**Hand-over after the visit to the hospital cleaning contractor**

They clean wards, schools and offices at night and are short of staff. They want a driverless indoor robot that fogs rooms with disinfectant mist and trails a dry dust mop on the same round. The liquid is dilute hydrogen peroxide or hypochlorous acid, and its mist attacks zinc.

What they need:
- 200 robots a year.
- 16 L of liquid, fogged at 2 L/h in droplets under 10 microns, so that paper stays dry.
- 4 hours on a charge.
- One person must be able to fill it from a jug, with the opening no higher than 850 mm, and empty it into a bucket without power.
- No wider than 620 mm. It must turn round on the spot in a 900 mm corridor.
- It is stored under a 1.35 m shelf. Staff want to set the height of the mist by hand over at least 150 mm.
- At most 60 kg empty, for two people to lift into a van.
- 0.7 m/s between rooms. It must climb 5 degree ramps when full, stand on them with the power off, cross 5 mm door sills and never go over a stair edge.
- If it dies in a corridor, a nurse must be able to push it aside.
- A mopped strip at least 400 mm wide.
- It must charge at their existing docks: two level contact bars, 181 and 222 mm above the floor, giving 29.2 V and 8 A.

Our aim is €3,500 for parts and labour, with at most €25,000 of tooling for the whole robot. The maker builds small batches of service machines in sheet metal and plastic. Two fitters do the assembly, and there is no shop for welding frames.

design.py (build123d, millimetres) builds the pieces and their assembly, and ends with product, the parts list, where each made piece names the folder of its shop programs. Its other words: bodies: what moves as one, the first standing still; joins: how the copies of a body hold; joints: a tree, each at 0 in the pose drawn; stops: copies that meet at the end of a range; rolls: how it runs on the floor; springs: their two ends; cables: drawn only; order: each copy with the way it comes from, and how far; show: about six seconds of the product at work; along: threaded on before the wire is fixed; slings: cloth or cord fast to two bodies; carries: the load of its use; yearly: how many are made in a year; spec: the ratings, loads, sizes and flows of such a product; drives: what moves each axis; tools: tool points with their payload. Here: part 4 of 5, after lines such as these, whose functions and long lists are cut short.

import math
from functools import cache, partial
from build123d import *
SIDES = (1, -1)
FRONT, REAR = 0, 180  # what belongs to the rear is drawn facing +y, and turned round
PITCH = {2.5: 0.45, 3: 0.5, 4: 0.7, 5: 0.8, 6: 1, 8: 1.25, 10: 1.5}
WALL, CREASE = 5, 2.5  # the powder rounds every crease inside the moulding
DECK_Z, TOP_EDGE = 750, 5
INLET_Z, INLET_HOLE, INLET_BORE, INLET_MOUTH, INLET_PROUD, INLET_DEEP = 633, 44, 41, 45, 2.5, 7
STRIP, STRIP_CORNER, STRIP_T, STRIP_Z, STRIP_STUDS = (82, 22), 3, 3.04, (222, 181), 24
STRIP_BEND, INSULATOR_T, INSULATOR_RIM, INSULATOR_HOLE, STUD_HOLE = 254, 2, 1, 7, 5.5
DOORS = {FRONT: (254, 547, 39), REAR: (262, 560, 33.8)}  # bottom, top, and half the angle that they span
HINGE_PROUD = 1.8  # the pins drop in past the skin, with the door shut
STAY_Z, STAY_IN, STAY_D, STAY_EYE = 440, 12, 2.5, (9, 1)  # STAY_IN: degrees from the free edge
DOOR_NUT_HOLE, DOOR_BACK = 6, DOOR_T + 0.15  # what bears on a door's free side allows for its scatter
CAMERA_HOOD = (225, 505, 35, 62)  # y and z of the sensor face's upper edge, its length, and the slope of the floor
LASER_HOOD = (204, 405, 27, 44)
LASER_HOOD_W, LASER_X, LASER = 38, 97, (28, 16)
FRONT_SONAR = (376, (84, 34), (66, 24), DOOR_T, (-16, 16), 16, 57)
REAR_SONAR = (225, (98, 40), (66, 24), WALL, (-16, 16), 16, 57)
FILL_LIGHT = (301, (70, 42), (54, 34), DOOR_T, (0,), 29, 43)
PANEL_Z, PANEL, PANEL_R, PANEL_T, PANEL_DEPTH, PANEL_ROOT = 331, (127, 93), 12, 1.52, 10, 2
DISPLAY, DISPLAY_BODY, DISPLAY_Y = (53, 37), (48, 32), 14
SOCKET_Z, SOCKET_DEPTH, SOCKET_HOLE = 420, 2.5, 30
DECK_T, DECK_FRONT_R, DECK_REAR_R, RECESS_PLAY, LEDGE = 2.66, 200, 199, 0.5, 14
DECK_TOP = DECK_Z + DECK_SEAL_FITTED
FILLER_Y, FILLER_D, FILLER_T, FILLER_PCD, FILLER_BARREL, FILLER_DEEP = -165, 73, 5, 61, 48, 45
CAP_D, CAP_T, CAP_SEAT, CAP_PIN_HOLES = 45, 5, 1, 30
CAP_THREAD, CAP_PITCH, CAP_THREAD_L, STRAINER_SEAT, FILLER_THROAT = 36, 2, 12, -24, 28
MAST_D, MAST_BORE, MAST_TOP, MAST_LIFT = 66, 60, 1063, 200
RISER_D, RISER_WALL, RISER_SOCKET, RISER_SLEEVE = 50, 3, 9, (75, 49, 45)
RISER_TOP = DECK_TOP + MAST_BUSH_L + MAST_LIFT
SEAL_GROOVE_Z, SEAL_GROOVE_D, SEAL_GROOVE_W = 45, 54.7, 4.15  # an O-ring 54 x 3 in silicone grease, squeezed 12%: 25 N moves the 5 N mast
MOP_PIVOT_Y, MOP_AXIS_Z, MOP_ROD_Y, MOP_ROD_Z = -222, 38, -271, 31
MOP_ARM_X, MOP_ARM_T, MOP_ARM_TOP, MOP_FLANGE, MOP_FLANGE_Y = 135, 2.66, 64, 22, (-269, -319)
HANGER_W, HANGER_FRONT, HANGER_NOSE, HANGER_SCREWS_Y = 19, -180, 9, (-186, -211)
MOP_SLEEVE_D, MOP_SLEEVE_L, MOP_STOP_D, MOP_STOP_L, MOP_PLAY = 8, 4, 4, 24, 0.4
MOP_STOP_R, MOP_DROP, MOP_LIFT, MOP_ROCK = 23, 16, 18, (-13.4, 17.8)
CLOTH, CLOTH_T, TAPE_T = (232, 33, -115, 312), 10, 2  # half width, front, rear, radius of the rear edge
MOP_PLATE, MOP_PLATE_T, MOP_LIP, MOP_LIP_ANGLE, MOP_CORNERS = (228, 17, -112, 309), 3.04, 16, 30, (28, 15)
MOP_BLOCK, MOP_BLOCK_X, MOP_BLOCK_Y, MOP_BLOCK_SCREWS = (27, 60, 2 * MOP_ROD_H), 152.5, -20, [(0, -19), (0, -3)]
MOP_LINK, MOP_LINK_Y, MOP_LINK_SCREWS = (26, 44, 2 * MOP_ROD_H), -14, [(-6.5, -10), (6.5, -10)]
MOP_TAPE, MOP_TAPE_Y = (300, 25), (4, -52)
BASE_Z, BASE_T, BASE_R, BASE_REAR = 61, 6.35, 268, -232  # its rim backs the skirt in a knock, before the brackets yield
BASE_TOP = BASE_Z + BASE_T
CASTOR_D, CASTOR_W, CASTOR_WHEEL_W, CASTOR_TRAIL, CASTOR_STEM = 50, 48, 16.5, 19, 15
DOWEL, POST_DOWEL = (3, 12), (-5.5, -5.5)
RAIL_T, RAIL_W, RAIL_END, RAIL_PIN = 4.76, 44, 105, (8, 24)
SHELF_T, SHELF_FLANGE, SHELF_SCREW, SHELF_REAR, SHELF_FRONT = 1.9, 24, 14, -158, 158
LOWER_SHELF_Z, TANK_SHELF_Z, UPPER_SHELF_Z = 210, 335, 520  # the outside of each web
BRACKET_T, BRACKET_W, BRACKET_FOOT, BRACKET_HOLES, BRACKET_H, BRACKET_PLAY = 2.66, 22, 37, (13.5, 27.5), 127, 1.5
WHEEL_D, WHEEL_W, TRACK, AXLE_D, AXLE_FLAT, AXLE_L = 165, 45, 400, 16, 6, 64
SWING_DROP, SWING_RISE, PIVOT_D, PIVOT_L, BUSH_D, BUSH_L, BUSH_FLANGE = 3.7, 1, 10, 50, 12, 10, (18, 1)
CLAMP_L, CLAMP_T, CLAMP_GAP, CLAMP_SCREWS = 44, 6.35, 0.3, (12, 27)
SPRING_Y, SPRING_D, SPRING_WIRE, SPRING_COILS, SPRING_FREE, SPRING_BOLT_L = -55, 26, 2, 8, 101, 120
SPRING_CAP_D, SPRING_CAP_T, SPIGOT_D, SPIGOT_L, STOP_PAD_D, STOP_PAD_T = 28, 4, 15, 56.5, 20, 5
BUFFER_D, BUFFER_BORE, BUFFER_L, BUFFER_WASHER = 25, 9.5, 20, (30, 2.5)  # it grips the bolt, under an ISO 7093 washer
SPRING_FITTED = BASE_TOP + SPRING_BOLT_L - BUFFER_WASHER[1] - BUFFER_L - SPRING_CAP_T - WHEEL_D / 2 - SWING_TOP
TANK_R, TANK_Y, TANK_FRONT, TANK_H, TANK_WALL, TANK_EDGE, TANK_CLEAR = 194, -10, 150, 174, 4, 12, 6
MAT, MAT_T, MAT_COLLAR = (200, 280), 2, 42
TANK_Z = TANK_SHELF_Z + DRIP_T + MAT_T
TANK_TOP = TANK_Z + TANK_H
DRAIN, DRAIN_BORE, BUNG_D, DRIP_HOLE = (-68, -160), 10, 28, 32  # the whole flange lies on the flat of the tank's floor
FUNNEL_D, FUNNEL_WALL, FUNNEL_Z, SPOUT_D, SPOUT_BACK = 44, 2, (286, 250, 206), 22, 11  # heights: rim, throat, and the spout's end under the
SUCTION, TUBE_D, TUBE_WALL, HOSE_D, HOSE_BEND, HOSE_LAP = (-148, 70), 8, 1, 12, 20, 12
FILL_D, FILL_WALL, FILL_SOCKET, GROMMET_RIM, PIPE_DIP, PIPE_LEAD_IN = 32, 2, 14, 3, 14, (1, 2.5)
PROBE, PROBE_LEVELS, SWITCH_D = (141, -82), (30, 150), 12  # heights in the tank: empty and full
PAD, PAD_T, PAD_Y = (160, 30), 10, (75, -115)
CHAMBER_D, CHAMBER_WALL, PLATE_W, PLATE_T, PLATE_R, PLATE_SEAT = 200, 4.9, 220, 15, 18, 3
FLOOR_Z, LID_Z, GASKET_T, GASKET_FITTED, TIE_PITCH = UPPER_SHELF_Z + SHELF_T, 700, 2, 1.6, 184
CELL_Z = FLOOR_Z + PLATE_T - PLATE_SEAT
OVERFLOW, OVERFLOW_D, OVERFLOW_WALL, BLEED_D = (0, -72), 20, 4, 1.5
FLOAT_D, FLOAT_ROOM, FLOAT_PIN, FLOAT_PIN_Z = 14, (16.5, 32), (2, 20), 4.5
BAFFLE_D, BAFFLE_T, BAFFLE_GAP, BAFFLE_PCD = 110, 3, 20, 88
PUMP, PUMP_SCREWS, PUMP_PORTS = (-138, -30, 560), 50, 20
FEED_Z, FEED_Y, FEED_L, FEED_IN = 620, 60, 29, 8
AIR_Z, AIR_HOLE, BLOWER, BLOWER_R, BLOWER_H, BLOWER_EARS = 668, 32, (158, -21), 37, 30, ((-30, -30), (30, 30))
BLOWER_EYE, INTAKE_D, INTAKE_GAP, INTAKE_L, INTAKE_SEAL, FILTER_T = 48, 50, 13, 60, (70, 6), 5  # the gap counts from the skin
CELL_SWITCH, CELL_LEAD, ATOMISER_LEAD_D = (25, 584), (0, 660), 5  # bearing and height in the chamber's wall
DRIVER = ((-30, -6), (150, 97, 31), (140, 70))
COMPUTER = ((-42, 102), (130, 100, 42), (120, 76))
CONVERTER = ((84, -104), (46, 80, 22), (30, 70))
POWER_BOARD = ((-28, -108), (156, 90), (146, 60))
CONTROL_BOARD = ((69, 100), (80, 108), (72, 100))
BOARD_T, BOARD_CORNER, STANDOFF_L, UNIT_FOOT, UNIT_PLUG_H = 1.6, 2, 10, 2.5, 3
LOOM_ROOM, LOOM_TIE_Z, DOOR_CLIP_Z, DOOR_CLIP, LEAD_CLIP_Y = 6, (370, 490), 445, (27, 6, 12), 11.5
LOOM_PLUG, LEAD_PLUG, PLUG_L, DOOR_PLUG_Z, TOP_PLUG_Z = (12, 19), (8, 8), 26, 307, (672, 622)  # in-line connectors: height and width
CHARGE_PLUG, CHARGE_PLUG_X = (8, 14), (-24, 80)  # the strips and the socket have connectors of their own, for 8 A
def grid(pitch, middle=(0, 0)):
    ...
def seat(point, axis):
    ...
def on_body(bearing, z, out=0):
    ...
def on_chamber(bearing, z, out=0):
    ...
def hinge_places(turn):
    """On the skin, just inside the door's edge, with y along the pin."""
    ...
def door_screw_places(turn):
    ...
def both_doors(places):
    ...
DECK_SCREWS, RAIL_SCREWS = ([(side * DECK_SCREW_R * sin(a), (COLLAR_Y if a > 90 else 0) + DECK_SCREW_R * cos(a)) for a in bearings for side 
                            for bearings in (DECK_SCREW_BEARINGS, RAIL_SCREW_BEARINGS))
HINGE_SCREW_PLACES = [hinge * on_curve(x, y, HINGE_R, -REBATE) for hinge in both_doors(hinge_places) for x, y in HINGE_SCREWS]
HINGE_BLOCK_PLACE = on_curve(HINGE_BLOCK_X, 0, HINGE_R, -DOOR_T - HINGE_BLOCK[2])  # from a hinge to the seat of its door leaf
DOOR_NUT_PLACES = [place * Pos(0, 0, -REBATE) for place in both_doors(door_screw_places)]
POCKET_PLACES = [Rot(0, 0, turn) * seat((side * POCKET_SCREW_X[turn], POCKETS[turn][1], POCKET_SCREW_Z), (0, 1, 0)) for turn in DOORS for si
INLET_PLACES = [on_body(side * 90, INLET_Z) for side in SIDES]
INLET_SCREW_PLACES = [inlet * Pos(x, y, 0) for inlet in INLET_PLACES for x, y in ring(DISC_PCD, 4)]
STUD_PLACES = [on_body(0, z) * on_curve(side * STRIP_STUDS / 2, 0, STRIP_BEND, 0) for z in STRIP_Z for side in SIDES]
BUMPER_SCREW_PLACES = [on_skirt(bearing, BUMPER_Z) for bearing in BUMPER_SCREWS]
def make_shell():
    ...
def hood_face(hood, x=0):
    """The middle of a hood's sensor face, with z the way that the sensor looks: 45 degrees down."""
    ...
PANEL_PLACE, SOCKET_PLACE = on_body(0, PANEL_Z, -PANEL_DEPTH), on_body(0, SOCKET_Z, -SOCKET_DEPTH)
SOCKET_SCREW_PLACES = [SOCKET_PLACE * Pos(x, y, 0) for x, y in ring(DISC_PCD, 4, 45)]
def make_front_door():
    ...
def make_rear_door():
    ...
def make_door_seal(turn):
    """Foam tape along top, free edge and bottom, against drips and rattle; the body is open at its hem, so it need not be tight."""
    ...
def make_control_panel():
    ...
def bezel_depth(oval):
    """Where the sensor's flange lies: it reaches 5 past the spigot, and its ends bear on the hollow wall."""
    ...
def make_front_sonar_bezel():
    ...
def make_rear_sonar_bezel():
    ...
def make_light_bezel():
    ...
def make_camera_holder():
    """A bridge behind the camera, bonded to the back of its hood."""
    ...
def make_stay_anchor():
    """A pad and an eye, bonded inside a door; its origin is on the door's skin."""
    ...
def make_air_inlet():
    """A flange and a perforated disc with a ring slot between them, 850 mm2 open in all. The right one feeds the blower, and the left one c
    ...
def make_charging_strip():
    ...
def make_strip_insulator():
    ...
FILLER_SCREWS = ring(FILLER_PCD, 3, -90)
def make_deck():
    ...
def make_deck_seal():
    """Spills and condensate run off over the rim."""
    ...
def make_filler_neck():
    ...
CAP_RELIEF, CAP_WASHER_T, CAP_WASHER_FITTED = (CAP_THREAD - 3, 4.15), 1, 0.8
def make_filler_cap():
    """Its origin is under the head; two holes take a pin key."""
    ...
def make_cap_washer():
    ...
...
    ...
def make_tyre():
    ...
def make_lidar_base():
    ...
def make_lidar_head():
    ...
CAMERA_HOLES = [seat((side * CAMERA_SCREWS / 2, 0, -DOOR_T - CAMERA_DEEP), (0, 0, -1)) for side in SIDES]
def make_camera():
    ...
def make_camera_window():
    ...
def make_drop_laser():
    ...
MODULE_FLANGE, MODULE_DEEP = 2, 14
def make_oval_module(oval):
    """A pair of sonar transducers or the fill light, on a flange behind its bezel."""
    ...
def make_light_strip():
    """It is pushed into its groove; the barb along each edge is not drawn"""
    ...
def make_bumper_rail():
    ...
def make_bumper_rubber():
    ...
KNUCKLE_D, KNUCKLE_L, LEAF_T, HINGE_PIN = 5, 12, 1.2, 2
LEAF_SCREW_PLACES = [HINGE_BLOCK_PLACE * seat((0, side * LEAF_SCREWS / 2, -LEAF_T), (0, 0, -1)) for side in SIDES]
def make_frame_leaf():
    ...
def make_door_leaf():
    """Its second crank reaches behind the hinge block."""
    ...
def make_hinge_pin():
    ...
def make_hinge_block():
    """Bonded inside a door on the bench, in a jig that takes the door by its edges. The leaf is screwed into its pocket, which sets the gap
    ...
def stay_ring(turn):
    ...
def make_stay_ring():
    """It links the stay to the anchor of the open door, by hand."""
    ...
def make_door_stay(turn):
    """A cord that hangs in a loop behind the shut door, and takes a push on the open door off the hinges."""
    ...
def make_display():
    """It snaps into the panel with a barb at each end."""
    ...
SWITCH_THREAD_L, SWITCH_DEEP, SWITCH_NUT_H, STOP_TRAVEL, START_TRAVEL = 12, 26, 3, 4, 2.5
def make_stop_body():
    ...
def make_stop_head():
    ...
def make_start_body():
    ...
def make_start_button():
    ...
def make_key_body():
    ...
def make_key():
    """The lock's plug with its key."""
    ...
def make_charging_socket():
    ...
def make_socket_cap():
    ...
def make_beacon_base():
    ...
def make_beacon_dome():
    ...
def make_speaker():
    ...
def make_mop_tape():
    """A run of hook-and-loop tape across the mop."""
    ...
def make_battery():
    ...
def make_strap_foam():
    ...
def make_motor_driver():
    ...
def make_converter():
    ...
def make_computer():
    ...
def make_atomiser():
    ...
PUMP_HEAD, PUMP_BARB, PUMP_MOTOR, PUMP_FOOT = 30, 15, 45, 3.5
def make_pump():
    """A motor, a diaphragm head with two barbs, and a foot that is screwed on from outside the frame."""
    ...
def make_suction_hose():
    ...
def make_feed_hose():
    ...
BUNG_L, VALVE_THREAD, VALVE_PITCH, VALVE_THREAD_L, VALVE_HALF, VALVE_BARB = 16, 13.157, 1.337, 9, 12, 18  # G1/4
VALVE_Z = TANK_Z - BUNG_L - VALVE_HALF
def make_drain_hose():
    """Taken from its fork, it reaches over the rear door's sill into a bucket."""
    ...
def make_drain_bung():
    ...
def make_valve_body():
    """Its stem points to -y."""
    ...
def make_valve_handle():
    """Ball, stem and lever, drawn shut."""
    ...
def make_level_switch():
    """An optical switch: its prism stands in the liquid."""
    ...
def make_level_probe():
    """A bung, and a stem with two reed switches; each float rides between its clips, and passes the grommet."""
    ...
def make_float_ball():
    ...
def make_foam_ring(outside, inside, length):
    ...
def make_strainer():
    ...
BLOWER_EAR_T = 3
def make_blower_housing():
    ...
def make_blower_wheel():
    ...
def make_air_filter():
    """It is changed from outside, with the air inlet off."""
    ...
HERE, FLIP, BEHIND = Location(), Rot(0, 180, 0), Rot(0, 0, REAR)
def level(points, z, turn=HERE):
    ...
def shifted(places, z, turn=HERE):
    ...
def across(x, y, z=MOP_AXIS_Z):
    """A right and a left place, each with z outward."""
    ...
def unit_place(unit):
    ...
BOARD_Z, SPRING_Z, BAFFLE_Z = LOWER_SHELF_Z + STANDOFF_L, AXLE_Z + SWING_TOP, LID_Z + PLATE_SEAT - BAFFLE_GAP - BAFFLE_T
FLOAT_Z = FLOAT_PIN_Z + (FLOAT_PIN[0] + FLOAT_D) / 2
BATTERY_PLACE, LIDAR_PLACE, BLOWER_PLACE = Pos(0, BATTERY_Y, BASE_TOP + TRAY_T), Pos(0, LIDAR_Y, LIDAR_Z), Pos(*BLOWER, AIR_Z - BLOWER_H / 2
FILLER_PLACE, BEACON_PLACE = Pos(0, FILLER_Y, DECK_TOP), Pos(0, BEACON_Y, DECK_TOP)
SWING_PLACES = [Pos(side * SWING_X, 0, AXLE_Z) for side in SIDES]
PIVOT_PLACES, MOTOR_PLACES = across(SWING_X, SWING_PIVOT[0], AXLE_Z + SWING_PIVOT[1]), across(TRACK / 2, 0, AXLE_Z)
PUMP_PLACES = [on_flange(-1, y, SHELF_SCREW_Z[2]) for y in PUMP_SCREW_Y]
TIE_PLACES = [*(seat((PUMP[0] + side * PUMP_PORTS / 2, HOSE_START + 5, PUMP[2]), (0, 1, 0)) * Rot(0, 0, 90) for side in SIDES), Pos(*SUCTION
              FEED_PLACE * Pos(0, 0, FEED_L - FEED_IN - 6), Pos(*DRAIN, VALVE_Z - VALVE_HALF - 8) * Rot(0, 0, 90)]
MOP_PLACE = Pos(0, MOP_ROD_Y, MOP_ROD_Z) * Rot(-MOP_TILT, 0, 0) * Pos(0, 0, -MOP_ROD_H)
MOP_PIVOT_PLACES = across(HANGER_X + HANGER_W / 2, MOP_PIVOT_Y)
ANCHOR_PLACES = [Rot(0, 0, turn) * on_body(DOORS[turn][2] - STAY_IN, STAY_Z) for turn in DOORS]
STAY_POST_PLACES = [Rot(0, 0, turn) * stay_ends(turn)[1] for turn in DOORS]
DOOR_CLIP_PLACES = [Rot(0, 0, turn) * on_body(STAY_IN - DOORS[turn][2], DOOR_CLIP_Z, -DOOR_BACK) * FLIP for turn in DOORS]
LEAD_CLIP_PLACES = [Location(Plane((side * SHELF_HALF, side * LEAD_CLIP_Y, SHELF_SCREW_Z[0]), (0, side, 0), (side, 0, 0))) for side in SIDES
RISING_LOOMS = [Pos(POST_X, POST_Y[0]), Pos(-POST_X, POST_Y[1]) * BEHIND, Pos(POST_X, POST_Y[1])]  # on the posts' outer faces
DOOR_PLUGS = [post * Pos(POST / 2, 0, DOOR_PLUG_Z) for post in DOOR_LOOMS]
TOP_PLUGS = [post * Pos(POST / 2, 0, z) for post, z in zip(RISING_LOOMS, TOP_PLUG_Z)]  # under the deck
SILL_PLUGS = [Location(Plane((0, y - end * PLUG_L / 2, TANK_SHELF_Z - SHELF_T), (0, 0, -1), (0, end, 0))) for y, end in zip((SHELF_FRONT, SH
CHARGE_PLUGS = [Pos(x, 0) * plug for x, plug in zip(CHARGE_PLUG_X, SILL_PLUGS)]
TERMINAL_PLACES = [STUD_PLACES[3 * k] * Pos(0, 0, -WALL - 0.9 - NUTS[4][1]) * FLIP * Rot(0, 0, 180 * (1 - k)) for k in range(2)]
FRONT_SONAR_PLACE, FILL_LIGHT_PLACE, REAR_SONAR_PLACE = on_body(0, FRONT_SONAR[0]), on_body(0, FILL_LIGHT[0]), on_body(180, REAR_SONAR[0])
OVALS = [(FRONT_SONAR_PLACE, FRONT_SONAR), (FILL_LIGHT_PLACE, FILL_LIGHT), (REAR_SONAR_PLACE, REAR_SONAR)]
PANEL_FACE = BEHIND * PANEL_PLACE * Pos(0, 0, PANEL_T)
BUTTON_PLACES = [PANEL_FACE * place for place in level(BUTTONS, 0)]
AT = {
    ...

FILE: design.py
    "Clamp screw": [arm * place for arm in SWING_PLACES for place in level(grid(CLAMP_SCREWS), -AXLE_FLAT - CLAMP_T, FLIP)],
    "Motor axle": MOTOR_PLACES,
    "Motor stator": MOTOR_PLACES,
    "Motor winding": MOTOR_PLACES,
    "Motor sensor board": MOTOR_PLACES,
    "Motor magnets": MOTOR_PLACES,
    "Motor drum": MOTOR_PLACES,
    "Motor cover": MOTOR_PLACES,
    "Motor seal": MOTOR_PLACES,
    "Brake magnet": MOTOR_PLACES,
    "Brake armature": MOTOR_PLACES,
    "Brake lining": MOTOR_PLACES,
    "Brake cap": MOTOR_PLACES,
    "Release lever": MOTOR_PLACES,
    "Tyre": MOTOR_PLACES,
    "Cover bearing inner ring": MOTOR_PLACES,
    "Cover bearing outer ring": MOTOR_PLACES,
    "Drum bearing inner ring": MOTOR_PLACES,
    "Drum bearing outer ring": MOTOR_PLACES,
    "Spring": level(SPRINGS, SPRING_Z),
    "Spring cap": level(SPRINGS, SPRING_Z + SPRING_FITTED),
    "Buffer": level(SPRINGS, SPRING_Z + SPRING_FITTED + SPRING_CAP_T),
    "Buffer washer": level(SPRINGS, BASE_TOP + SPRING_BOLT_L, FLIP),
    "Spring bolt": level(SPRINGS, BASE_TOP),
    "Spring lock nut": level(SPRINGS, BASE_Z, FLIP),
    "Stop pad": level(SPRINGS, BASE_TOP),
    # Electronics
    "Motor driver": [unit_place(DRIVER)],
    "Computer": [unit_place(COMPUTER)],
    "Converter": [unit_place(CONVERTER)],
    "Unit nut": level(UNIT_SCREWS, LOWER_SHELF_Z, FLIP),
    "Unit screw": level(UNIT_SCREWS, LOWER_SHELF_Z + SHELF_T + UNIT_FOOT),
    "Standoff": level(BOARD_SCREWS, LOWER_SHELF_Z),
    "Power board": [Pos(*POWER_BOARD[0], BOARD_Z)],
    "Control board": [Pos(*CONTROL_BOARD[0], BOARD_Z)],
    "Board screw": level(BOARD_SCREWS, BOARD_Z + BOARD_T),
    # Cable fittings
    "Loom tie": [post * Pos(0, 0, z) for post in RISING_LOOMS for z in LOOM_TIE_Z],
    "Loom plug": DOOR_PLUGS,
    "Lead plug": [*TOP_PLUGS, *SILL_PLUGS],
    "Charge plug": CHARGE_PLUGS,
    "Door clip": DOOR_CLIP_PLACES,
    "Lead clip": [place * Pos(-LEAD_CLIP_Y, 0) for place in LEAD_CLIP_PLACES],
    "Clip nut": shifted(LEAD_CLIP_PLACES, -SHELF_T, FLIP),
    "Clip washer": shifted(LEAD_CLIP_PLACES, CLIP_LEGS),
    "Clip screw": shifted(LEAD_CLIP_PLACES, CLIP_LEGS + 0.8),
    # Tank
    "Drip tray": [Pos(0, 0, TANK_SHELF_Z)],
    "Tank mat": [Pos(0, 0, TANK_Z - MAT_T)],
    "Tank": [Pos(0, 0, TANK_Z)],
    "Tank pad": [Pos(0, y, TANK_TOP) for y in PAD_Y],
    "Drain bung": [Pos(*DRAIN, TANK_Z)],
    "Valve body": [Pos(*DRAIN, VALVE_Z)],
    "Valve handle": [Pos(*DRAIN, VALVE_Z)],
    "Drain hose": [HERE],
    "Drain funnel": [Pos(*DRAIN)],
    "Funnel standoff": level(FUNNEL_SCREWS, TANK_SHELF_Z, FLIP),
    "Funnel screw": level(FUNNEL_SCREWS, FUNNEL_SEAT - FUNNEL_WALL, FLIP),
    "Fill grommet": level([(0, FILLER_Y), PROBE], TANK_TOP),
    "Overflow grommet": [Pos(*OVERFLOW, TANK_TOP)],
    "Suction grommet": [Pos(*SUCTION, TANK_TOP)],
    "Level probe": [Pos(*PROBE, TANK_TOP)],
    "Level switch": [on_chamber(*CELL_SWITCH)],
    "Dip tube": [Pos(*SUCTION, DIP_TUBE_Z)],
    "Fill pipe": [Pos(0, FILLER_Y, PIPE_FOOT)],
    # Mist
    "Pump": [Pos(PUMP)],
    "Pump screw": shifted(PUMP_PLACES, PUMP_FOOT),
    "Pump nut": shifted(PUMP_PLACES, -SHELF_T, FLIP),
    "Suction hose": [HERE],
    "Feed hose": [HERE],
    "Hose tie": shifted(TIE_PLACES, 0, Rot(90, 0, 0)),
    "Chamber floor": [Pos(0, 0, FLOOR_Z)],
    "Chamber wall": [Pos(0, 0, CELL_Z)],
    "Lid gasket": [Pos(0, 0, LID_Z + PLATE_SEAT - GASKET_T)],
    "Chamber lid": [Pos(0, 0, LID_Z + PLATE_T) * FLIP],
    "Shelf nut": level(TIES, UPPER_SHELF_Z, FLIP),
    "Tie rod": level(TIES, LID_Z + PLATE_T + 11),
    "Tie washer": level(TIES, FLOOR_Z + PLATE_T) + level(TIES, LID_Z + PLATE_T),
    "Floor nut": level(TIES, FLOOR_Z + PLATE_T + 1),
    "Lid nut": level(TIES, LID_Z + PLATE_T + 1),
    "Overflow pipe": [Pos(*OVERFLOW, PIPE_FOOT)],
    "Float ball": [Pos(*OVERFLOW, PIPE_FOOT + FLOAT_Z)],
    "Float pin": [Pos(*OVERFLOW, PIPE_FOOT) * seat((0, -FLOAT_PIN[1] / 2, FLOAT_PIN_Z), (0, 1, 0))],
    "Feed spigot": shifted([FEED_PLACE], -FEED_IN),
    "Chamber switch grommet": [on_chamber(*CELL_SWITCH)],
    "Lead grommet": [on_chamber(*CELL_LEAD)],
    "Atomiser": [Pos(0, 0, CELL_Z)],
    "Atomiser screw": level(ATOMISER_HOLES, CELL_Z + 3),
    "Baffle": [Pos(0, 0, BAFFLE_Z)],
    "Baffle spacer": level(BAFFLE_SCREWS, BAFFLE_Z + BAFFLE_T),
    "Baffle screw": level(BAFFLE_SCREWS, BAFFLE_Z, FLIP),
    "Air duct": [Pos(0, 0, AIR_Z)],
    "Blower housing": [BLOWER_PLACE],
    "Blower wheel": shifted([BLOWER_PLACE], BLOWER_H, FLIP),
    "Blower screw": [BLOWER_PLACE * place for place in level(BLOWER_EARS, BLOWER_EAR_T)],
    "Air filter": shifted(INLET_PLACES[:1], -INTAKE_GAP),
    "Intake seal": INLET_PLACES[:1],
    "Riser": [Pos(0, 0, RISER_Z)],
    "Riser sleeve": [Pos(0, 0, DECK_TOP - DECK_T - RISER_SLEEVE[2])],
    "Seal head": [Pos(0, 0, RISER_TOP)],
    "O-ring": [Pos(0, 0, RISER_TOP + SEAL_GROOVE_Z)],
    "Mast": [Pos(0, 0, DECK_TOP)],
    "Mast bush": [Pos(0, 0, DECK_TOP)],
    "Spray hub": [Pos(0, 0, MAST_TOP)],
    "Spray arm": [Pos(0, 0, MAST_TOP) * place for place in ARM_PLACES],
    # Shell
    "Shell": [HERE],
    "Shell washer": shifted(POCKET_PLACES, -WALL - BRACKET_PLAY),
    "Shell screw": POCKET_PLACES,
    "Lidar base": [LIDAR_PLACE],
    "Lidar head": [LIDAR_PLACE],
    "Lidar screw": level(LIDAR_HOLES, BASE_Z, FLIP),
    "Bumper rail": [HERE],
    "Bumper rubber": [HERE],
    "Bumper screw": shifted(BUMPER_SCREW_PLACES, -WALL - 0.05, FLIP),
    "Strip insulator": [on_body(0, z) for z in STRIP_Z],
    "Charging strip": [on_body(0, z) for z in STRIP_Z],
    "Weld stud": shifted(STUD_PLACES, INSULATOR_T, FLIP),
    "Stud washer": shifted(STUD_PLACES, -WALL - 0.1, FLIP),
    "Stud nut": shifted(STUD_PLACES, -WALL - 0.9, FLIP),
    "Ring terminal": TERMINAL_PLACES,
    "Terminal sleeve": TERMINAL_PLACES,
    "Terminal nut": shifted(TERMINAL_PLACES, RING_T),
    "Light strip": [HERE],
    "Air inlet": INLET_PLACES,
    "Inlet screw": shifted(INLET_SCREW_PLACES, INLET_PROUD),
    "Speaker": shifted(INLET_PLACES[1:], -INLET_DEEP),
    "Rear sonar bezel": [REAR_SONAR_PLACE],
    "Rear sonar": [REAR_SONAR_PLACE],
    # Doors
    "Front door": [HERE],
    "Rear door": [BEHIND],
    "Front door seal": [HERE],
    "Rear door seal": [BEHIND],
    "Frame leaf": both_doors(hinge_places),
    "Door leaf": both_doors(hinge_places),
    "Hinge pin": shifted(both_doors(hinge_places), HINGE_PROUD, Rot(-90, 0, 0)),
    "Hinge block": [hinge * HINGE_BLOCK_PLACE for hinge in both_doors(hinge_places)],
    "Leaf screw": [hinge * place for hinge in both_doors(hinge_places) for place in LEAF_SCREW_PLACES],
    "Hinge screw": shifted(HINGE_SCREW_PLACES, LEAF_T + 0.05),
    "Hinge washer": shifted(HINGE_SCREW_PLACES, -WALL - 0.05, FLIP),
    "Hinge nut": shifted(HINGE_SCREW_PLACES, -WALL - 0.55, FLIP),
    "Stay anchor": ANCHOR_PLACES,
    "Front door stay": [HERE],
    "Rear door stay": [BEHIND],
    "Stay ring": [Rot(0, 0, turn) * stay_ring(turn) for turn in DOORS],
    "Stay screw": shifted(STAY_POST_PLACES, STAY_EYE[1]),
    "Door nut": DOOR_NUT_PLACES,
    "Door screw": both_doors(door_screw_places),

    "Camera": [hood_face(CAMERA_HOOD)],
    "Camera window": [hood_face(CAMERA_HOOD)],
    "Camera holder": [hood_face(CAMERA_HOOD)],
    "Camera screw": [hood_face(CAMERA_HOOD) * place * Pos(0, 0, 3) for place in CAMERA_HOLES],
    "Drop laser": [hood_face(LASER_HOOD, side * LASER_X) for side in SIDES],
    "Front sonar bezel": [FRONT_SONAR_PLACE],
    "Front sonar": [FRONT_SONAR_PLACE],
    "Light bezel": [FILL_LIGHT_PLACE],
    "Fill light": [FILL_LIGHT_PLACE],
    "Module screw": [place * Pos(side * oval[-1] / 2, 0, -bezel_depth(oval) - MODULE_FLANGE) * FLIP for place, oval in OVALS for side in SIDES],
    "Control panel": [BEHIND * PANEL_PLACE],
    "Display": [PANEL_FACE * Pos(0, DISPLAY_Y)],
    "Stop body": BUTTON_PLACES[:1],
    "Stop head": BUTTON_PLACES[:1],
    "Stop nut": shifted(BUTTON_PLACES[:1], -PANEL_T - DOOR_BACK, FLIP),
    "Start body": BUTTON_PLACES[1:2],
    "Start button": BUTTON_PLACES[1:2],
    "Key body": BUTTON_PLACES[2:],
    "Key": BUTTON_PLACES[2:],
    "Switch nut": shifted(BUTTON_PLACES[1:], -PANEL_T - DOOR_BACK, FLIP),
    "Charging socket": [BEHIND * SOCKET_PLACE],
    "Socket cap": [BEHIND * SOCKET_PLACE],
    "Socket screw": [BEHIND * place for place in shifted(SOCKET_SCREW_PLACES, SOCKET_DEPTH)],
    "Socket nut": [BEHIND * place for place in shifted(SOCKET_SCREW_PLACES, -DOOR_BACK, FLIP)],
    # Deck
    "Deck": [Pos(0, 0, DECK_TOP)],
    "Deck seal": [Pos(0, 0, DECK_Z - DECK_T)],
    "Deck screw": level(DECK_SCREWS, DECK_TOP),
    "Deck nut": [FILLER_PLACE * place for place in level(FILLER_SCREWS, -DECK_T, FLIP)],
    "Filler neck": [FILLER_PLACE],
    "Filler screw": [FILLER_PLACE * place for place in level(FILLER_SCREWS, FILLER_T)],
    "Strainer": shifted([FILLER_PLACE], STRAINER_SEAT),
    "Cap washer": shifted([FILLER_PLACE], CAP_SEAT),
    "Filler cap": shifted([FILLER_PLACE], CAP_SEAT + CAP_WASHER_FITTED),
    "Beacon base": [BEACON_PLACE],
    "Beacon dome": [BEACON_PLACE],
    "Beacon nut": shifted([BEACON_PLACE], -DECK_T, FLIP),
    # Mop
    "Mop hanger": [Pos(side * HANGER_X, MOP_PIVOT_Y, MOP_AXIS_Z) for side in SIDES],
    "Hanger screw": [Pos(x, y, BASE_TOP + (BRACKET_T if y == HANGER_SCREWS_Y[0] else 0)) for x, y in HANGER_SCREWS],
    "Pivot sleeve": MOP_PIVOT_PLACES,
    "Sleeve washer": shifted(MOP_PIVOT_PLACES, MOP_SLEEVE_L),
    "Sleeve screw": shifted(MOP_PIVOT_PLACES, MOP_SLEEVE_L + 1),
    "Stop pin": across(HANGER_X - HANGER_W / 2, MOP_PIVOT_Y + MOP_STOP_R),
    "Right mop arm": [Pos(MOP_ARM_X, MOP_PIVOT_Y, MOP_AXIS_Z)],
    "Left mop arm": [Pos(-MOP_ARM_X, MOP_PIVOT_Y, MOP_AXIS_Z)],
    "Cross rod": [Pos(0, MOP_ROD_Y, MOP_ROD_Z)],
    "Rod nut": shifted(across(MOP_ARM_X, MOP_ROD_Y, MOP_ROD_Z), 0, FLIP),
    "Journal": across(MOP_ARM_X + MOP_ARM_T, MOP_ROD_Y, MOP_ROD_Z),
    "Mop block": [MOP_PLACE * Pos(side * MOP_BLOCK_X, MOP_BLOCK_Y) for side in SIDES],
    "Mop link": [MOP_PLACE * Pos(0, MOP_LINK_Y)],
    "Mop plate": [MOP_PLACE],
    "Mop screw": [MOP_PLACE * place for place in level(MOP_SCREWS, -MOP_PLATE_T, FLIP)],
    "Mop tape": [MOP_PLACE * Pos(0, y, -MOP_PLATE_T) for y in MOP_TAPE_Y],
    "Mop cloth": shifted([MOP_PLACE], -MOP_PLATE_T - TAPE_T - CLOTH_T),
}

if __name__ == "__main__":
    assembly = Compound(children=[
        *[at * make_base_plate() for at in AT["Base plate"]],  # Base plate
        *[at * make_post() for at in AT["Post"]],  # Post
        *[at * make_spring_pin(*DOWEL) for at in AT["Post pin"]],  # Post pin
        *[at * make_cap_screw(6, 20) for at in AT["Post screw"]],  # Post screw
        *[at * make_right_rail() for at in AT["Right rail"]],  # Right rail
        *[at * make_left_rail() for at in AT["Left rail"]],  # Left rail
        *[at * make_spring_pin(*RAIL_PIN) for at in AT["Rail pin"]],  # Rail pin
        *[at * make_countersunk_screw(3, 8) for at in AT["Rail screw"]],  # Rail screw
        *[at * make_lower_shelf() for at in AT["Lower shelf"]],  # Lower shelf
        *[at * make_tank_shelf() for at in AT["Tank shelf"]],  # Tank shelf
        *[at * make_upper_shelf() for at in AT["Upper shelf"]],  # Upper shelf
        *[at * make_countersunk_screw(6, 25) for at in AT["Shelf screw"]],  # Shelf screw
        *[at * make_clinch_nut(6) for at in AT["Flange nut"]],  # Flange nut
        *[at * make_shell_bracket() for at in AT["Shell bracket"]],  # Shell bracket
        *[at * make_clinch_nut(5) for at in AT["Bracket nut"]],  # Bracket nut
        *[at * make_button_screw(5, 8) for at in AT["Bracket screw"]],  # Bracket screw
        *[at * make_battery_tray() for at in AT["Battery tray"]],  # Battery tray
        *[at * make_battery() for at in AT["Battery"]],  # Battery
        *[at * make_battery_strap() for at in AT["Battery strap"]],  # Battery strap
        *[at * make_strap_foam() for at in AT["Strap foam"]],  # Strap foam
        *[at * make_hex_bolt(5, 10) for at in AT["Strap screw"]],  # Strap screw
        *[at * make_lidar_foot() for at in AT["Lidar foot"]],  # Lidar foot
        *[at * make_button_screw(4, 16) for at in AT["Foot screw"]],  # Foot screw
        *[at * make_castor_stem() for at in AT["Castor stem"]],  # Castor stem
        *[at * make_castor_hood() for at in AT["Castor hood"]],  # Castor hood
        *[at * make_castor_wheel() for at in AT["Castor wheel"]],  # Castor wheel
        *[at * make_panel_nut(10, 16, 5) for at in AT["Castor nut"]],  # Castor nut
        *[at * make_clevis() for at in AT["Clevis"]],  # Clevis
        *[at * make_spring_pin(*DOWEL) for at in AT["Clevis pin"]],  # Clevis pin
        *[at * make_button_screw(5, 30) for at in AT["Clevis screw"]],  # Clevis screw
        *[at * make_swing_arm() for at in AT["Swing arm"]],  # Swing arm
        *[at * make_pivot_bush() for at in AT["Pivot bush"]],  # Pivot bush
        *[at * make_shoulder_screw(PIVOT_L) for at in AT["Pivot screw"]],  # Pivot screw
        *[at * make_washer(8, 16, 1.6) for at in AT["Pivot washer"]],  # Pivot washer
        *[at * make_lock_nut(8) for at in AT["Pivot nut"]],  # Pivot nut
        *[at * make_axle_clamp() for at in AT["Axle clamp"]],  # Axle clamp
        *[at * make_cap_screw(5, 16) for at in AT["Clamp screw"]],  # Clamp screw
        *[at * make_motor_axle() for at in AT["Motor axle"]],  # Motor axle
        *[at * make_motor_stator() for at in AT["Motor stator"]],  # Motor stator
        *[at * make_motor_winding() for at in AT["Motor winding"]],  # Motor winding
        *[at * make_motor_sensor_board() for at in AT["Motor sensor board"]],  # Motor sensor board
        *[at * make_motor_magnets() for at in AT["Motor magnets"]],  # Motor magnets
        *[at * make_motor_drum() for at in AT["Motor drum"]],  # Motor drum
        *[at * make_motor_cover() for at in AT["Motor cover"]],  # Motor cover
        *[at * make_motor_seal() for at in AT["Motor seal"]],  # Motor seal
        *[at * make_brake_magnet() for at in AT["Brake magnet"]],  # Brake magnet
        *[at * make_brake_armature() for at in AT["Brake armature"]],  # Brake armature
        *[at * make_brake_lining() for at in AT["Brake lining"]],  # Brake lining
        *[at * make_brake_cap() for at in AT["Brake cap"]],  # Brake cap
        *[at * make_release_lever() for at in AT["Release lever"]],  # Release lever
        *[at * make_tyre() for at in AT["Tyre"]],  # Tyre
        *[at * make_motor_race(0, False) for at in AT["Cover bearing inner ring"]],  # Cover bearing inner ring
        *[at * make_motor_race(0, True) for at in AT["Cover bearing outer ring"]],  # Cover bearing outer ring
        *[at * make_motor_race(1, False) for at in AT["Drum bearing inner ring"]],  # Drum bearing inner ring
        *[at * make_motor_race(1, True) for at in AT["Drum bearing outer ring"]],  # Drum bearing outer ring
        *[at * make_spring() for at in AT["Spring"]],  # Spring
        *[at * make_spring_cap() for at in AT["Spring cap"]],  # Spring cap
        *[at * make_buffer() for at in AT["Buffer"]],  # Buffer
        *[at * make_washer(PIVOT_D, *BUFFER_WASHER) for at in AT["Buffer washer"]],  # Buffer washer
        *[at * make_shoulder_screw(SPRING_BOLT_L) for at in AT["Spring bolt"]],  # Spring bolt
        *[at * make_panel_nut(8, 13, 4) for at in AT["Spring lock nut"]],  # Spring lock nut
        *[at * make_stop_pad() for at in AT["Stop pad"]],  # Stop pad
        *[at * make_motor_driver() for at in AT["Motor driver"]],  # Motor driver
        *[at * make_computer() for at in AT["Computer"]],  # Computer
        *[at * make_converter() for at in AT["Converter"]],  # Converter
        *[at * make_clinch_nut(4) for at in AT["Unit nut"]],  # Unit nut
        *[at * make_button_screw(4, 8) for at in AT["Unit screw"]],  # Unit screw
        *[at * make_standoff() for at in AT["Standoff"]],  # Standoff
        *[at * make_power_board() for at in AT["Power board"]],  # Power board
        *[at * make_control_board() for at in AT["Control board"]],  # Control board
        *[at * make_button_screw(3, 6) for at in AT["Board screw"]],  # Board screw
        *[at * make_loom_tie() for at in AT["Loom tie"]],  # Loom tie
        *[at * make_inline_plug(LOOM_PLUG) for at in AT["Loom plug"]],  # Loom plug
        *[at * make_inline_plug(LEAD_PLUG) for at in AT["Lead plug"]],  # Lead plug
        *[at * make_inline_plug(CHARGE_PLUG) for at in AT["Charge plug"]],  # Charge plug
        *[at * make_door_clip() for at in AT["Door clip"]],  # Door clip
        *[at * make_lead_clip() for at in AT["Lead clip"]],  # Lead clip
        *[at * make_clinch_nut(4) for at in AT["Clip nut"]],  # Clip nut
        *[at * make_washer(4, 9, 0.8) for at in AT["Clip washer"]],  # Clip washer
        *[at * make_button_screw(4, 8) for at in AT["Clip screw"]],  # Clip screw
        *[at * make_drip_tray() for at in AT["Drip tray"]],  # Drip tray
        *[at * make_tank_mat() for at in AT["Tank mat"]],  # Tank mat
        *[at * make_tank() for at in AT["Tank"]],  # Tank
        *[at * make_tank_pad() for at in AT["Tank pad"]],  # Tank pad
        *[at * make_drain_bung() for at in AT["Drain bung"]],  # Drain bung
        *[at * make_valve_body() for at in AT["Valve body"]],  # Valve body
        *[at * make_valve_handle() for at in AT["Valve handle"]],  # Valve handle
        *[at * make_drain_hose() for at in AT["Drain hose"]],  # Drain hose
        *[at * make_drain_funnel() for at in AT["Drain funnel"]],  # Drain funnel
        *[at * make_standoff() for at in AT["Funnel standoff"]],  # Funnel standoff
        *[at * make_button_screw(3, 8) for at in AT["Funnel screw"]],  # Funnel screw
        *[at * make_grommet(FILL_D, TANK_WALL) for at in AT["Fill grommet"]],  # Fill grommet
        *[at * make_grommet(OVERFLOW_D, TANK_WALL) for at in AT["Overflow grommet"]],  # Overflow grommet
        *[at * make_grommet(TUBE_D, TANK_WALL) for at in AT["Suction grommet"]],  # Suction grommet
        *[at * make_level_probe() for at in AT["Level probe"]],  # Level probe
        *[at * make_level_switch() for at in AT["Level switch"]],  # Level switch
        *[at * make_dip_tube() for at in AT["Dip tube"]],  # Dip tube
        *[at * make_fill_pipe() for at in AT["Fill pipe"]],  # Fill pipe
        *[at * make_pump() for at in AT["Pump"]],  # Pump
        *[at * make_button_screw(4, 8) for at in AT["Pump screw"]],  # Pump screw
        *[at * make_clinch_nut(4) for at in AT["Pump nut"]],  # Pump nut
        *[at * make_suction_hose() for at in AT["Suction hose"]],  # Suction hose
        *[at * make_feed_hose() for at in AT["Feed hose"]],  # Feed hose
        *[at * make_hose_tie() for at in AT["Hose tie"]],  # Hose tie
        *[at * make_chamber_floor() for at in AT["Chamber floor"]],  # Chamber floor
        *[at * make_chamber_wall() for at in AT["Chamber wall"]],  # Chamber wall
        *[at * make_lid_gasket() for at in AT["Lid gasket"]],  # Lid gasket
        *[at * make_chamber_lid() for at in AT["Chamber lid"]],  # Chamber lid
        *[at * make_clinch_nut(5) for at in AT["Shelf nut"]],  # Shelf nut
        *[at * make_rod(5, 210) for at in AT["Tie rod"]],  # Tie rod
        *[at * make_washer(5, 10, 1) for at in AT["Tie washer"]],  # Tie washer
        *[at * make_nut(5) for at in AT["Floor nut"]],  # Floor nut
        *[at * make_lock_nut(5) for at in AT["Lid nut"]],  # Lid nut
        *[at * make_overflow_pipe() for at in AT["Overflow pipe"]],  # Overflow pipe
        *[at * make_float_ball() for at in AT["Float ball"]],  # Float ball
        *[at * make_spring_pin(*FLOAT_PIN) for at in AT["Float pin"]],  # Float pin
        *[at * make_feed_spigot() for at in AT["Feed spigot"]],  # Feed spigot
        *[at * make_grommet(SWITCH_D, CHAMBER_WALL) for at in AT["Chamber switch grommet"]],  # Chamber switch grommet
        *[at * make_grommet(ATOMISER_LEAD_D, CHAMBER_WALL) for at in AT["Lead grommet"]],  # Lead grommet
        *[at * make_atomiser() for at in AT["Atomiser"]],  # Atomiser
        *[at * make_button_screw(3, 10) for at in AT["Atomiser screw"]],  # Atomiser screw
        *[at * make_baffle() for at in AT["Baffle"]],  # Baffle
        *[at * make_baffle_spacer() for at in AT["Baffle spacer"]],  # Baffle spacer
        *[at * make_button_screw(3, 30) for at in AT["Baffle screw"]],  # Baffle screw
        *[at * make_air_duct() for at in AT["Air duct"]],  # Air duct
        *[at * make_blower_housing() for at in AT["Blower housing"]],  # Blower housing
        *[at * make_blower_wheel() for at in AT["Blower wheel"]],  # Blower wheel
        *[at * make_tapping_screw(2.9, 9.5) for at in AT["Blower screw"]],  # Blower screw
        *[at * make_air_filter() for at in AT["Air filter"]],  # Air filter
        *[at * make_intake_seal() for at in AT["Intake seal"]],  # Intake seal
        *[at * make_riser() for at in AT["Riser"]],  # Riser
        *[at * make_foam_ring(*RISER_SLEEVE) for at in AT["Riser sleeve"]],  # Riser sleeve
        *[at * make_seal_head() for at in AT["Seal head"]],  # Seal head
        *[at * make_o_ring() for at in AT["O-ring"]],  # O-ring
        *[at * make_mast() for at in AT["Mast"]],  # Mast
        *[at * make_mast_bush() for at in AT["Mast bush"]],  # Mast bush
        *[at * make_spray_hub() for at in AT["Spray hub"]],  # Spray hub
        *[at * make_spray_arm() for at in AT["Spray arm"]],  # Spray arm
        *[at * make_shell() for at in AT["Shell"]],  # Shell
        *[at * make_washer(5, 15, 2) for at in AT["Shell washer"]],  # Shell washer
        *[at * make_button_screw(5, 14) for at in AT["Shell screw"]],  # Shell screw
        *[at * make_lidar_base() for at in AT["Lidar base"]],  # Lidar base
        *[at * make_lidar_head() for at in AT["Lidar head"]],  # Lidar head
        *[at * make_button_screw(3, 30) for at in AT["Lidar screw"]],  # Lidar screw
        *[at * make_bumper_rail() for at in AT["Bumper rail"]],  # Bumper rail
        *[at * make_bumper_rubber() for at in AT["Bumper rubber"]],  # Bumper rubber
        *[at * make_button_screw(4, 10) for at in AT["Bumper screw"]],  # Bumper screw
        *[at * make_strip_insulator() for at in AT["Strip insulator"]],  # Strip insulator
        *[at * make_charging_strip() for at in AT["Charging strip"]],  # Charging strip
        *[at * make_weld_stud() for at in AT["Weld stud"]],  # Weld stud
        *[at * make_washer(4, 9, 0.8) for at in AT["Stud washer"]],  # Stud washer
        *[at * make_nut(4) for at in AT["Stud nut"]],  # Stud nut
        *[at * make_ring_terminal() for at in AT["Ring terminal"]],  # Ring terminal
        *[at * make_terminal_sleeve() for at in AT["Terminal sleeve"]],  # Terminal sleeve
        *[at * make_nut(4) for at in AT["Terminal nut"]],  # Terminal nut
        *[at * make_light_strip() for at in AT["Light strip"]],  # Light strip
        *[at * make_air_inlet() for at in AT["Air inlet"]],  # Air inlet
        *[at * make_tapping_screw(2.2, 9.5) for at in AT["Inlet screw"]],  # Inlet screw
        *[at * make_speaker() for at in AT["Speaker"]],  # Speaker
        *[at * make_rear_sonar_bezel() for at in AT["Rear sonar bezel"]],  # Rear sonar bezel
        *[at * make_oval_module(REAR_SONAR) for at in AT["Rear sonar"]],  # Rear sonar
        *[at * make_front_door() for at in AT["Front door"]],  # Front door
        *[at * make_rear_door() for at in AT["Rear door"]],  # Rear door
        *[at * make_door_seal(FRONT) for at in AT["Front door seal"]],  # Front door seal
        *[at * make_door_seal(REAR) for at in AT["Rear door seal"]],  # Rear door seal
        *[at * make_frame_leaf() for at in AT["Frame leaf"]],  # Frame leaf
        *[at * make_door_leaf() for at in AT["Door leaf"]],  # Door leaf
        *[at * make_hinge_pin() for at in AT["Hinge pin"]],  # Hinge pin
        *[at * make_hinge_block() for at in AT["Hinge block"]],  # Hinge block
        *[at * make_tapping_screw(2.9, 9.5) for at in AT["Leaf screw"]],  # Leaf screw
        *[at * make_button_screw(3, 12) for at in AT["Hinge screw"]],  # Hinge screw
        *[at * make_washer(3, 7, 0.5) for at in AT["Hinge washer"]],  # Hinge washer
        *[at * make_lock_nut(3) for at in AT["Hinge nut"]],  # Hinge nut
        *[at * make_stay_anchor() for at in AT["Stay anchor"]],  # Stay anchor
        *[at * make_door_stay(FRONT) for at in AT["Front door stay"]],  # Front door stay
        *[at * make_door_stay(REAR) for at in AT["Rear door stay"]],  # Rear door stay
        *[at * make_stay_ring() for at in AT["Stay ring"]],  # Stay ring
        *[at * make_button_screw(4, 8) for at in AT["Stay screw"]],  # Stay screw
        *[at * make_door_nut() for at in AT["Door nut"]],  # Door nut
        *[at * make_button_screw(4, 12) for at in AT["Door screw"]],  # Door screw
        *[at * make_camera() for at in AT["Camera"]],  # Camera
        *[at * make_camera_window() for at in AT["Camera window"]],  # Camera window
        *[at * make_camera_holder() for at in AT["Camera holder"]],  # Camera holder
        *[at * make_button_screw(3, 6) for at in AT["Camera screw"]],  # Camera screw
        *[at * make_drop_laser() for at in AT["Drop laser"]],  # Drop laser
        *[at * make_front_sonar_bezel() for at in AT["Front sonar bezel"]],  # Front sonar bezel
        *[at * make_oval_module(FRONT_SONAR) for at in AT["Front sonar"]],  # Front sonar
        *[at * make_light_bezel() for at in AT["Light bezel"]],  # Light bezel
        *[at * make_oval_module(FILL_LIGHT) for at in AT["Fill light"]],  # Fill light
        *[at * make_tapping_screw(2.2, 6.5) for at in AT["Module screw"]],  # Module screw
        *[at * make_control_panel() for at in AT["Control panel"]],  # Control panel
        *[at * make_display() for at in AT["Display"]],  # Display
        *[at * make_stop_body() for at in AT["Stop body"]],  # Stop body
        *[at * make_stop_head() for at in AT["Stop head"]],  # Stop head
        *[at * make_panel_nut(16, 19, SWITCH_NUT_H) for at in AT["Stop nut"]],  # Stop nut
        *[at * make_start_body() for at in AT["Start body"]],  # Start body
        *[at * make_start_button() for at in AT["Start button"]],  # Start button
        *[at * make_key_body() for at in AT["Key body"]],  # Key body
        *[at * make_key() for at in AT["Key"]],  # Key
        *[at * make_panel_nut(19, 22, SWITCH_NUT_H) for at in AT["Switch nut"]],  # Switch nut
        *[at * make_charging_socket() for at in AT["Charging socket"]],  # Charging socket
        *[at * make_socket_cap() for at in AT["Socket cap"]],  # Socket cap
        *[at * make_button_screw(2.5, 10) for at in AT["Socket screw"]],  # Socket screw
        *[at * make_nut(2.5) for at in AT["Socket nut"]],  # Socket nut
        *[at * make_deck() for at in AT["Deck"]],  # Deck
        *[at * make_deck_seal() for at in AT["Deck seal"]],  # Deck seal
        *[at * make_countersunk_screw(3, 16) for at in AT["Deck screw"]],  # Deck screw
        *[at * make_clinch_nut(3) for at in AT["Deck nut"]],  # Deck nut
        *[at * make_filler_neck() for at in AT["Filler neck"]],  # Filler neck
        *[at * make_countersunk_screw(3, 10) for at in AT["Filler screw"]],  # Filler screw
        *[at * make_strainer() for at in AT["Strainer"]],  # Strainer
        *[at * make_cap_washer() for at in AT["Cap washer"]],  # Cap washer
        *[at * make_filler_cap() for at in AT["Filler cap"]],  # Filler cap
        *[at * make_beacon_base() for at in AT["Beacon base"]],  # Beacon base
        *[at * make_beacon_dome() for at in AT["Beacon dome"]],  # Beacon dome
        *[at * make_panel_nut(22, 27, 4) for at in AT["Beacon nut"]],  # Beacon nut
        *[at * make_mop_hanger() for at in AT["Mop hanger"]],  # Mop hanger
        *[at * make_button_screw(5, 16) for at in AT["Hanger screw"]],  # Hanger screw
        *[at * make_pivot_sleeve() for at in AT["Pivot sleeve"]],  # Pivot sleeve
        *[at * make_washer(4, 12, 1) for at in AT["Sleeve washer"]],  # Sleeve washer
        *[at * make_button_screw(4, 12) for at in AT["Sleeve screw"]],  # Sleeve screw
        *[at * make_spring_pin(MOP_STOP_D, MOP_STOP_L) for at in AT["Stop pin"]],  # Stop pin
        *[at * make_right_mop_arm() for at in AT["Right mop arm"]],  # Right mop arm
        *[at * make_left_mop_arm() for at in AT["Left mop arm"]],  # Left mop arm
        *[at * make_cross_rod() for at in AT["Cross rod"]],  # Cross rod
        *[at * make_nut(8) for at in AT["Rod nut"]],  # Rod nut
        *[at * make_journal() for at in AT["Journal"]],  # Journal
        *[at * make_mop_block() for at in AT["Mop block"]],  # Mop block
        *[at * make_mop_link() for at in AT["Mop link"]],  # Mop link
        *[at * make_mop_plate() for at in AT["Mop plate"]],  # Mop plate
        *[at * make_countersunk_screw(4, 16) for at in AT["Mop screw"]],  # Mop screw
        *[at * make_mop_tape() for at in AT["Mop tape"]],  # Mop tape
        *[at * make_mop_cloth() for at in AT["Mop cloth"]],  # Mop cloth
    ])


# ---------------------------------------------------------------- the product

MALE, X, Y, Z = True, Vector(1, 0, 0), Vector(0, 1, 0), Vector(0, 0, 1)
HUB_MOTOR = "brushless hub motor 6.5 inch, 24 V 150 W, 4.7 N m rated, 12 N m peak, with Hall sensors, encoder and nickel-plated spring-applied brake 5 N m with latching hand release"
CASTOR = "twin-wheel castor 50, stainless stem M10 x 15, 40 kg"
VALVE = "ball valve PP, G1/4 male to 8 mm hose barb"
BLOWER_UNIT = "radial blower 7530 with brushless motor, 12 V 8 W, 4200 rpm"
LIDAR = "time-of-flight lidar 20 m, with its scanning motor, 10 Hz, 5 V 2 W"
BUMPER = "switching safety edge 22 high on a curved rail, 1 NC"
HINGE = "cranked stainless door hinge 25 with loose pin"
SPRING_PIN = "slotted spring pin ISO 8752 {:g} x {:g}, stainless"
SHOULDER_SCREW = "shoulder screw 10 x {}, M8, sizes of ISO 7379, stainless"
TERMINAL = "crimp ring terminal M4, blue, 1.5-2.5 mm2"
DEPTH_CAMERA = "time-of-flight depth camera, USB, 5 V 2.5 W"
STOP_BUTTON = "emergency stop button 16 mm, 23 mm head, twist release, 2 NC, 3 A"
START_BUTTON = "short push button 19 mm, momentary, 2 NO, 3 A"
KEY_SWITCH = "stainless key switch 19 mm, 2 positions with detents, 5 A"
SOCKET = "flanged charging socket, 3 poles, 30 V 15 A, with dust cap"

BEACON = "dome signal lamp 22 mm, LED 12 V 1 W, yellow"


def xyz(vector):
    return [round(value, 4) for value in vector]


def at(place, x=0, y=0, z=0):
    return (place * Pos(x, y, z)).position


def way(place, x=0, y=0, z=1):
    return at(place, x, y, z) - at(place)


def thread(d, place, start, end, male=False, pitch=None):
    return {"male": male, "d": d, "pitch": pitch or PITCH[d], "from": xyz(at(place, z=start)), "to": xyz(at(place, z=end))}


def made(folder, material, finish, **more):
    return {"folder": folder, "material": material, "finish": finish, **more}


def standard(size):
    """Fasteners are A4 stainless, since the mist corrodes. Screws that go into metal without a lock nut get threadlocker."""
    return {"bought": size, "material": "rubber EPDM"} if size.startswith("ORING") else {"bought": size, "finish": "stainless steel"}


def bought(name, material, finish, grams, **more):
    return {"bought": name, "material": material, "finish": finish, "grams": grams, **more}


def every(*names):
    return [f"{name}-{k + 1}" for name in names for k in range(len(AT[name]))]


def share(k, parts, *names):
    """Of each piece, the copies in the k-th of so many equal parts."""
    return [copy for name in names for size in [len(AT[name]) // parts] for copy in every(name)[k * size:(k + 1) * size]]


PIECES = {
    "Base plate": made("base_plate", "mild steel S235", "dark grey paint", threads=[thread(d, Pos(x, y, BASE_T), 0, -BASE_T) for d, holes in BASE_TAPPED.items() for x, y in holes]),
    "Post": made("post", "aluminium 6061-T6", "aluminium"),
    "Post pin": bought(SPRING_PIN.format(*DOWEL), "stainless spring steel 301", "stainless steel", 0.4),
    "Post screw": standard("ISO4762 M6x20"),
    "Right rail": made("right_rail", "aluminium 5052-H32", "aluminium"),
    "Left rail": made("left_rail", "aluminium 5052-H32", "aluminium"),
    "Rail pin": bought(SPRING_PIN.format(*RAIL_PIN), "stainless spring steel 301", "stainless steel", 5.8),
    "Rail screw": standard("ISO10642 M3x8"),
    "Lower shelf": made("lower_shelf", "mild steel S235", "grey paint"),
    "Tank shelf": made("tank_shelf", "mild steel S235", "grey paint"),
    "Upper shelf": made("upper_shelf", "mild steel S235", "grey paint"),
    "Shelf screw": standard("ISO10642 M6x25"),
    "Flange nut": standard("CLINCH M6"),
    "Shell bracket": made("shell_bracket", "mild steel S235", "grey paint"),
    "Bracket nut": standard("CLINCH M5"),
    "Bracket screw": standard("ISO7380 M5x8"),
    "Battery tray": made("battery_tray", "mild steel S235", "grey paint"),
    "Battery": bought("LiFePO4 battery 25.6 V 40 Ah, with 60 A protection board, thermistor and RS-485 charge gauge", "ABS", "#2a5db0 plastic", 8600),
    "Battery strap": made("battery_strap", "mild steel S235", "grey paint"),
    "Strap foam": bought("self-adhesive foam tape 25 x 3, 160 long", "foam", "black foam", 2),
    "Strap screw": standard("ISO4017 M5x10"),
    "Lidar foot": made("lidar_foot", "aluminium 6061-T6", "aluminium"),
    "Foot screw": standard("ISO7380 M4x16"),
    "Castor stem": bought(CASTOR, "stainless steel 304", "stainless steel", 23, threads=[thread(10, HERE, 0, CASTOR_STEM, MALE)]),
    "Castor hood": bought(CASTOR, "PA6", "#1f78c0 plastic", 28),
    "Castor wheel": bought(CASTOR, "PA6", "#1f78c0 plastic", 17),
    "Castor nut": standard("ISO4035 M10"),
    "Clevis": made("clevis", "aluminium 6061-T6", "black anodised aluminium"),
    "Clevis pin": bought(SPRING_PIN.format(*DOWEL), "stainless spring steel 301", "stainless steel", 0.4),
    "Clevis screw": standard("ISO7380 M5x30"),
    "Swing arm": made("swing_arm", "aluminium 6061-T6", "aluminium"),
    "Pivot bush": bought("flanged plain bush 10 x 12 x 10, flange 18, plastic", "filled pa6 with solid lubricant", "dark grey plastic", 0.7),
    "Pivot screw": bought(SHOULDER_SCREW.format(PIVOT_L), "stainless steel 304", "stainless steel", 45, threads=[thread(8, HERE, -2.6, -13, MALE)]),
    "Pivot washer": standard("ISO7089 M8"),
    "Pivot nut": standard("ISO7040 M8"),
    "Axle clamp": made("axle_clamp", "stainless steel 304", "stainless steel"),
    "Clamp screw": standard("ISO4762 M5x16"),
    "Motor axle": bought(HUB_MOTOR, "steel C45", "steel", 125),
    "Motor stator": bought(HUB_MOTOR, "electrical steel M400-50A", "steel", 680),
    "Motor winding": bought(HUB_MOTOR, "copper", "copper", 380),
    "Motor sensor board": bought(HUB_MOTOR, "FR4", "green plastic", 8),
    "Motor magnets": bought(HUB_MOTOR, "NdFeB on a steel ring", "nickel", 355),
    "Motor drum": bought(HUB_MOTOR, "aluminium A380", "black paint", 400),
    "Motor cover": bought(HUB_MOTOR, "aluminium A380", "black paint", 160),
    "Motor seal": bought(HUB_MOTOR, "rubber NBR", "black rubber", 5),
    "Brake magnet": bought(HUB_MOTOR, "steel C45", "nickel", 480),
    "Brake armature": bought(HUB_MOTOR, "steel C45", "steel", 120),
    "Brake lining": bought(HUB_MOTOR, "phenolic laminate", "dark grey plastic", 6),
    "Brake cap": bought(HUB_MOTOR, "aluminium A380", "black paint", 20),
    "Release lever": bought(HUB_MOTOR, "steel C45", "black paint", 50),
    "Tyre": bought(HUB_MOTOR, "rubber NR", "black rubber", 480),
    "Cover bearing inner ring": bought(HUB_MOTOR, "bearing steel 100Cr6", "steel", 13),
    "Cover bearing outer ring": bought(HUB_MOTOR, "bearing steel 100Cr6", "steel", 26),
    "Drum bearing inner ring": bought(HUB_MOTOR, "bearing steel 100Cr6", "steel", 7),
    "Drum bearing outer ring": bought(HUB_MOTOR, "bearing steel 100Cr6", "steel", 15),
    "Spring": made("spring", "stainless steel 304", "stainless steel"),
    "Spring cap": made("spring_cap", "acetal (POM)", "black plastic"),
    "Buffer": bought("hollow rubber buffer 25 x 9.5 x 20, 70 Shore A", "rubber CR", "black rubber", 11),
    "Buffer washer": bought("large washer M10, 30 x 2.5, ISO 7093, stainless", "stainless steel 304", "stainless steel", 12),
    "Spring bolt": bought(SHOULDER_SCREW.format(SPRING_BOLT_L), "stainless steel 304", "stainless steel", 88, threads=[thread(8, HERE, -2.6, -13, MALE)]),
    "Spring lock nut": standard("ISO4035 M8"),
    "Stop pad": made("stop_pad", "rubber", "black rubber"),
    "Motor driver": bought("two-channel hub motor driver 24 V, 2 x 15 A rated, 2 x 30 A peak, with two brake outputs, and stop, enable and forward limit inputs", "aluminium", "black paint", 430),
    "Computer": bought("fanless navigation computer 12 V 20 W, with Wi-Fi, inertial sensor and audio amplifier", "aluminium", "black paint", 650),
    "Converter": bought("DC-DC converter 24 V to 12 V, 5 A", "aluminium", "aluminium", 110),
    "Unit nut": standard("CLINCH M4"),
    "Unit screw": standard("ISO7380 M4x8"),
    "Standoff": standard("STANDOFF M3x10"),
    "Power board": made("power_board", "FR4", "green plastic"),
    "Control board": made("control_board", "FR4", "green plastic"),
    "Board screw": standard("ISO7380 M3x6"),
    "Loom tie": bought("cable tie, nylon, 140 long, round a post", "PA6", "black plastic", 0.5),
    "Loom plug": bought("keyed in-line connector pair, 18 poles, 5 A a pole, self-adhesive foot", "PA6", "black plastic", 8),
    "Lead plug": bought("keyed in-line connector pair, 4 poles, 5 A a pole, self-adhesive foot", "PA6", "black plastic", 2.5),
    "Charge plug": bought("keyed in-line connector pair, 3 poles, 15 A a pole, for 1.5 mm2, self-adhesive foot", "PA6", "black plastic", 5),
    "Door clip": bought("self-adhesive flat cable clip 27 x 6", "PA6", "black plastic", 1.5),
    "Lead clip": bought("nylon P-clip 7 mm, 10 wide, M4, black", "PA6", "black plastic", 0.7),
    "Clip nut": standard("CLINCH M4"),
    "Clip washer": standard("ISO7089 M4"),
    "Clip screw": standard("ISO7380 M4x8"),
    "Drip tray": made("drip_tray", "ABS", "black plastic"),
    "Tank mat": made("tank_mat", "rubber EPDM", "black rubber"),
    "Tank": made("tank", "HDPE", "#e8e6dc plastic"),
    "Tank pad": made("tank_pad", "foam", "black foam"),
    "Drain bung": bought("spin-weld fitting G1/4 female", "HDPE", "white plastic", 5, threads=[thread(VALVE_THREAD, HERE, -BUNG_L, VALVE_THREAD_L + 2 - BUNG_L, pitch=VALVE_PITCH)]),
    "Valve body": bought(VALVE, "PP", "white plastic", 12, threads=[thread(VALVE_THREAD, HERE, VALVE_HALF, VALVE_HALF + VALVE_THREAD_L, MALE, VALVE_PITCH)]),
    "Valve handle": bought(VALVE, "PP", "blue plastic", 3),
    "Drain hose": bought("silicone hose 8 x 12, 600 long", "silicone", "#e6e6e0 plastic", 46),
    "Drain funnel": made("drain_funnel", "PA12", "white plastic"),
    "Funnel standoff": standard("STANDOFF M3x10"),
    "Funnel screw": standard("ISO7380 M3x8"),
    "Fill grommet": bought("pipe grommet 32 for a 38 hole", "silicone", "black rubber", 8),
    "Overflow grommet": bought("pipe grommet 20 for a 26 hole", "silicone", "black rubber", 5),
    "Suction grommet": bought("pipe grommet 8 for a 14 hole", "silicone", "black rubber", 2),
    "Level probe": bought("two-point reed float switch, top entry, 32 bung, 160 long, 5 V", "PP", "white plastic", 30),
    "Level switch": bought("optical liquid level switch 5 V 15 mA", "PPSU", "clear", 5),
    "Dip tube": made("dip_tube", "PVC", "grey plastic"),
    "Fill pipe": made("fill_pipe", "PVC", "grey plastic"),
    "Pump": bought("diaphragm pump 12 V 8 W, 1.5 L/min", "PP", "black plastic", 130),
    "Pump screw": standard("ISO7380 M4x8"),
    "Pump nut": standard("CLINCH M4"),
    "Suction hose": bought("silicone hose 8 x 12, 90 long", "silicone", "#e6e6e0 plastic", 7),
    "Feed hose": bought("silicone hose 8 x 12, 135 long", "silicone", "#e6e6e0 plastic", 11),
    "Hose tie": bought("cable tie 3.6 x 140, nylon, 180 N", "PA6", "black plastic", 0.3),
    "Chamber floor": made("chamber_floor", "PVC", "grey plastic"),
    "Chamber wall": made("chamber_wall", "PVC", "grey plastic"),
    "Lid gasket": made("lid_gasket", "silicone", "#e6e6e0 plastic"),
    "Chamber lid": made("chamber_lid", "PVC", "grey plastic"),
    "Shelf nut": standard("CLINCH M5"),
    "Tie rod": standard("ROD M5x210"),
    "Tie washer": standard("ISO7089 M5"),
    "Floor nut": standard("ISO4032 M5"),
    "Lid nut": standard("ISO7040 M5"),
    "Overflow pipe": made("overflow_pipe", "PVC", "grey plastic"),
    "Float ball": bought("hollow float ball 14, ground", "PP", "white plastic", 0.6),
    "Float pin": bought(SPRING_PIN.format(*FLOAT_PIN), "stainless steel 316", "stainless steel", 0.3),
    "Feed spigot": made("feed_spigot", "PVC", "grey plastic"),
    "Chamber switch grommet": bought("pipe grommet 12 for an 18 hole, wall 5", "silicone", "black rubber", 3),
    "Lead grommet": bought("cable grommet 5 for an 11 hole", "silicone", "black rubber", 1),
    "Atomiser": bought("ultrasonic atomiser 24 V (20 to 30 V) 120 W, four 1.7 MHz discs, 2 L/h, with dry cut-off", "stainless steel 316", "stainless steel", 950),
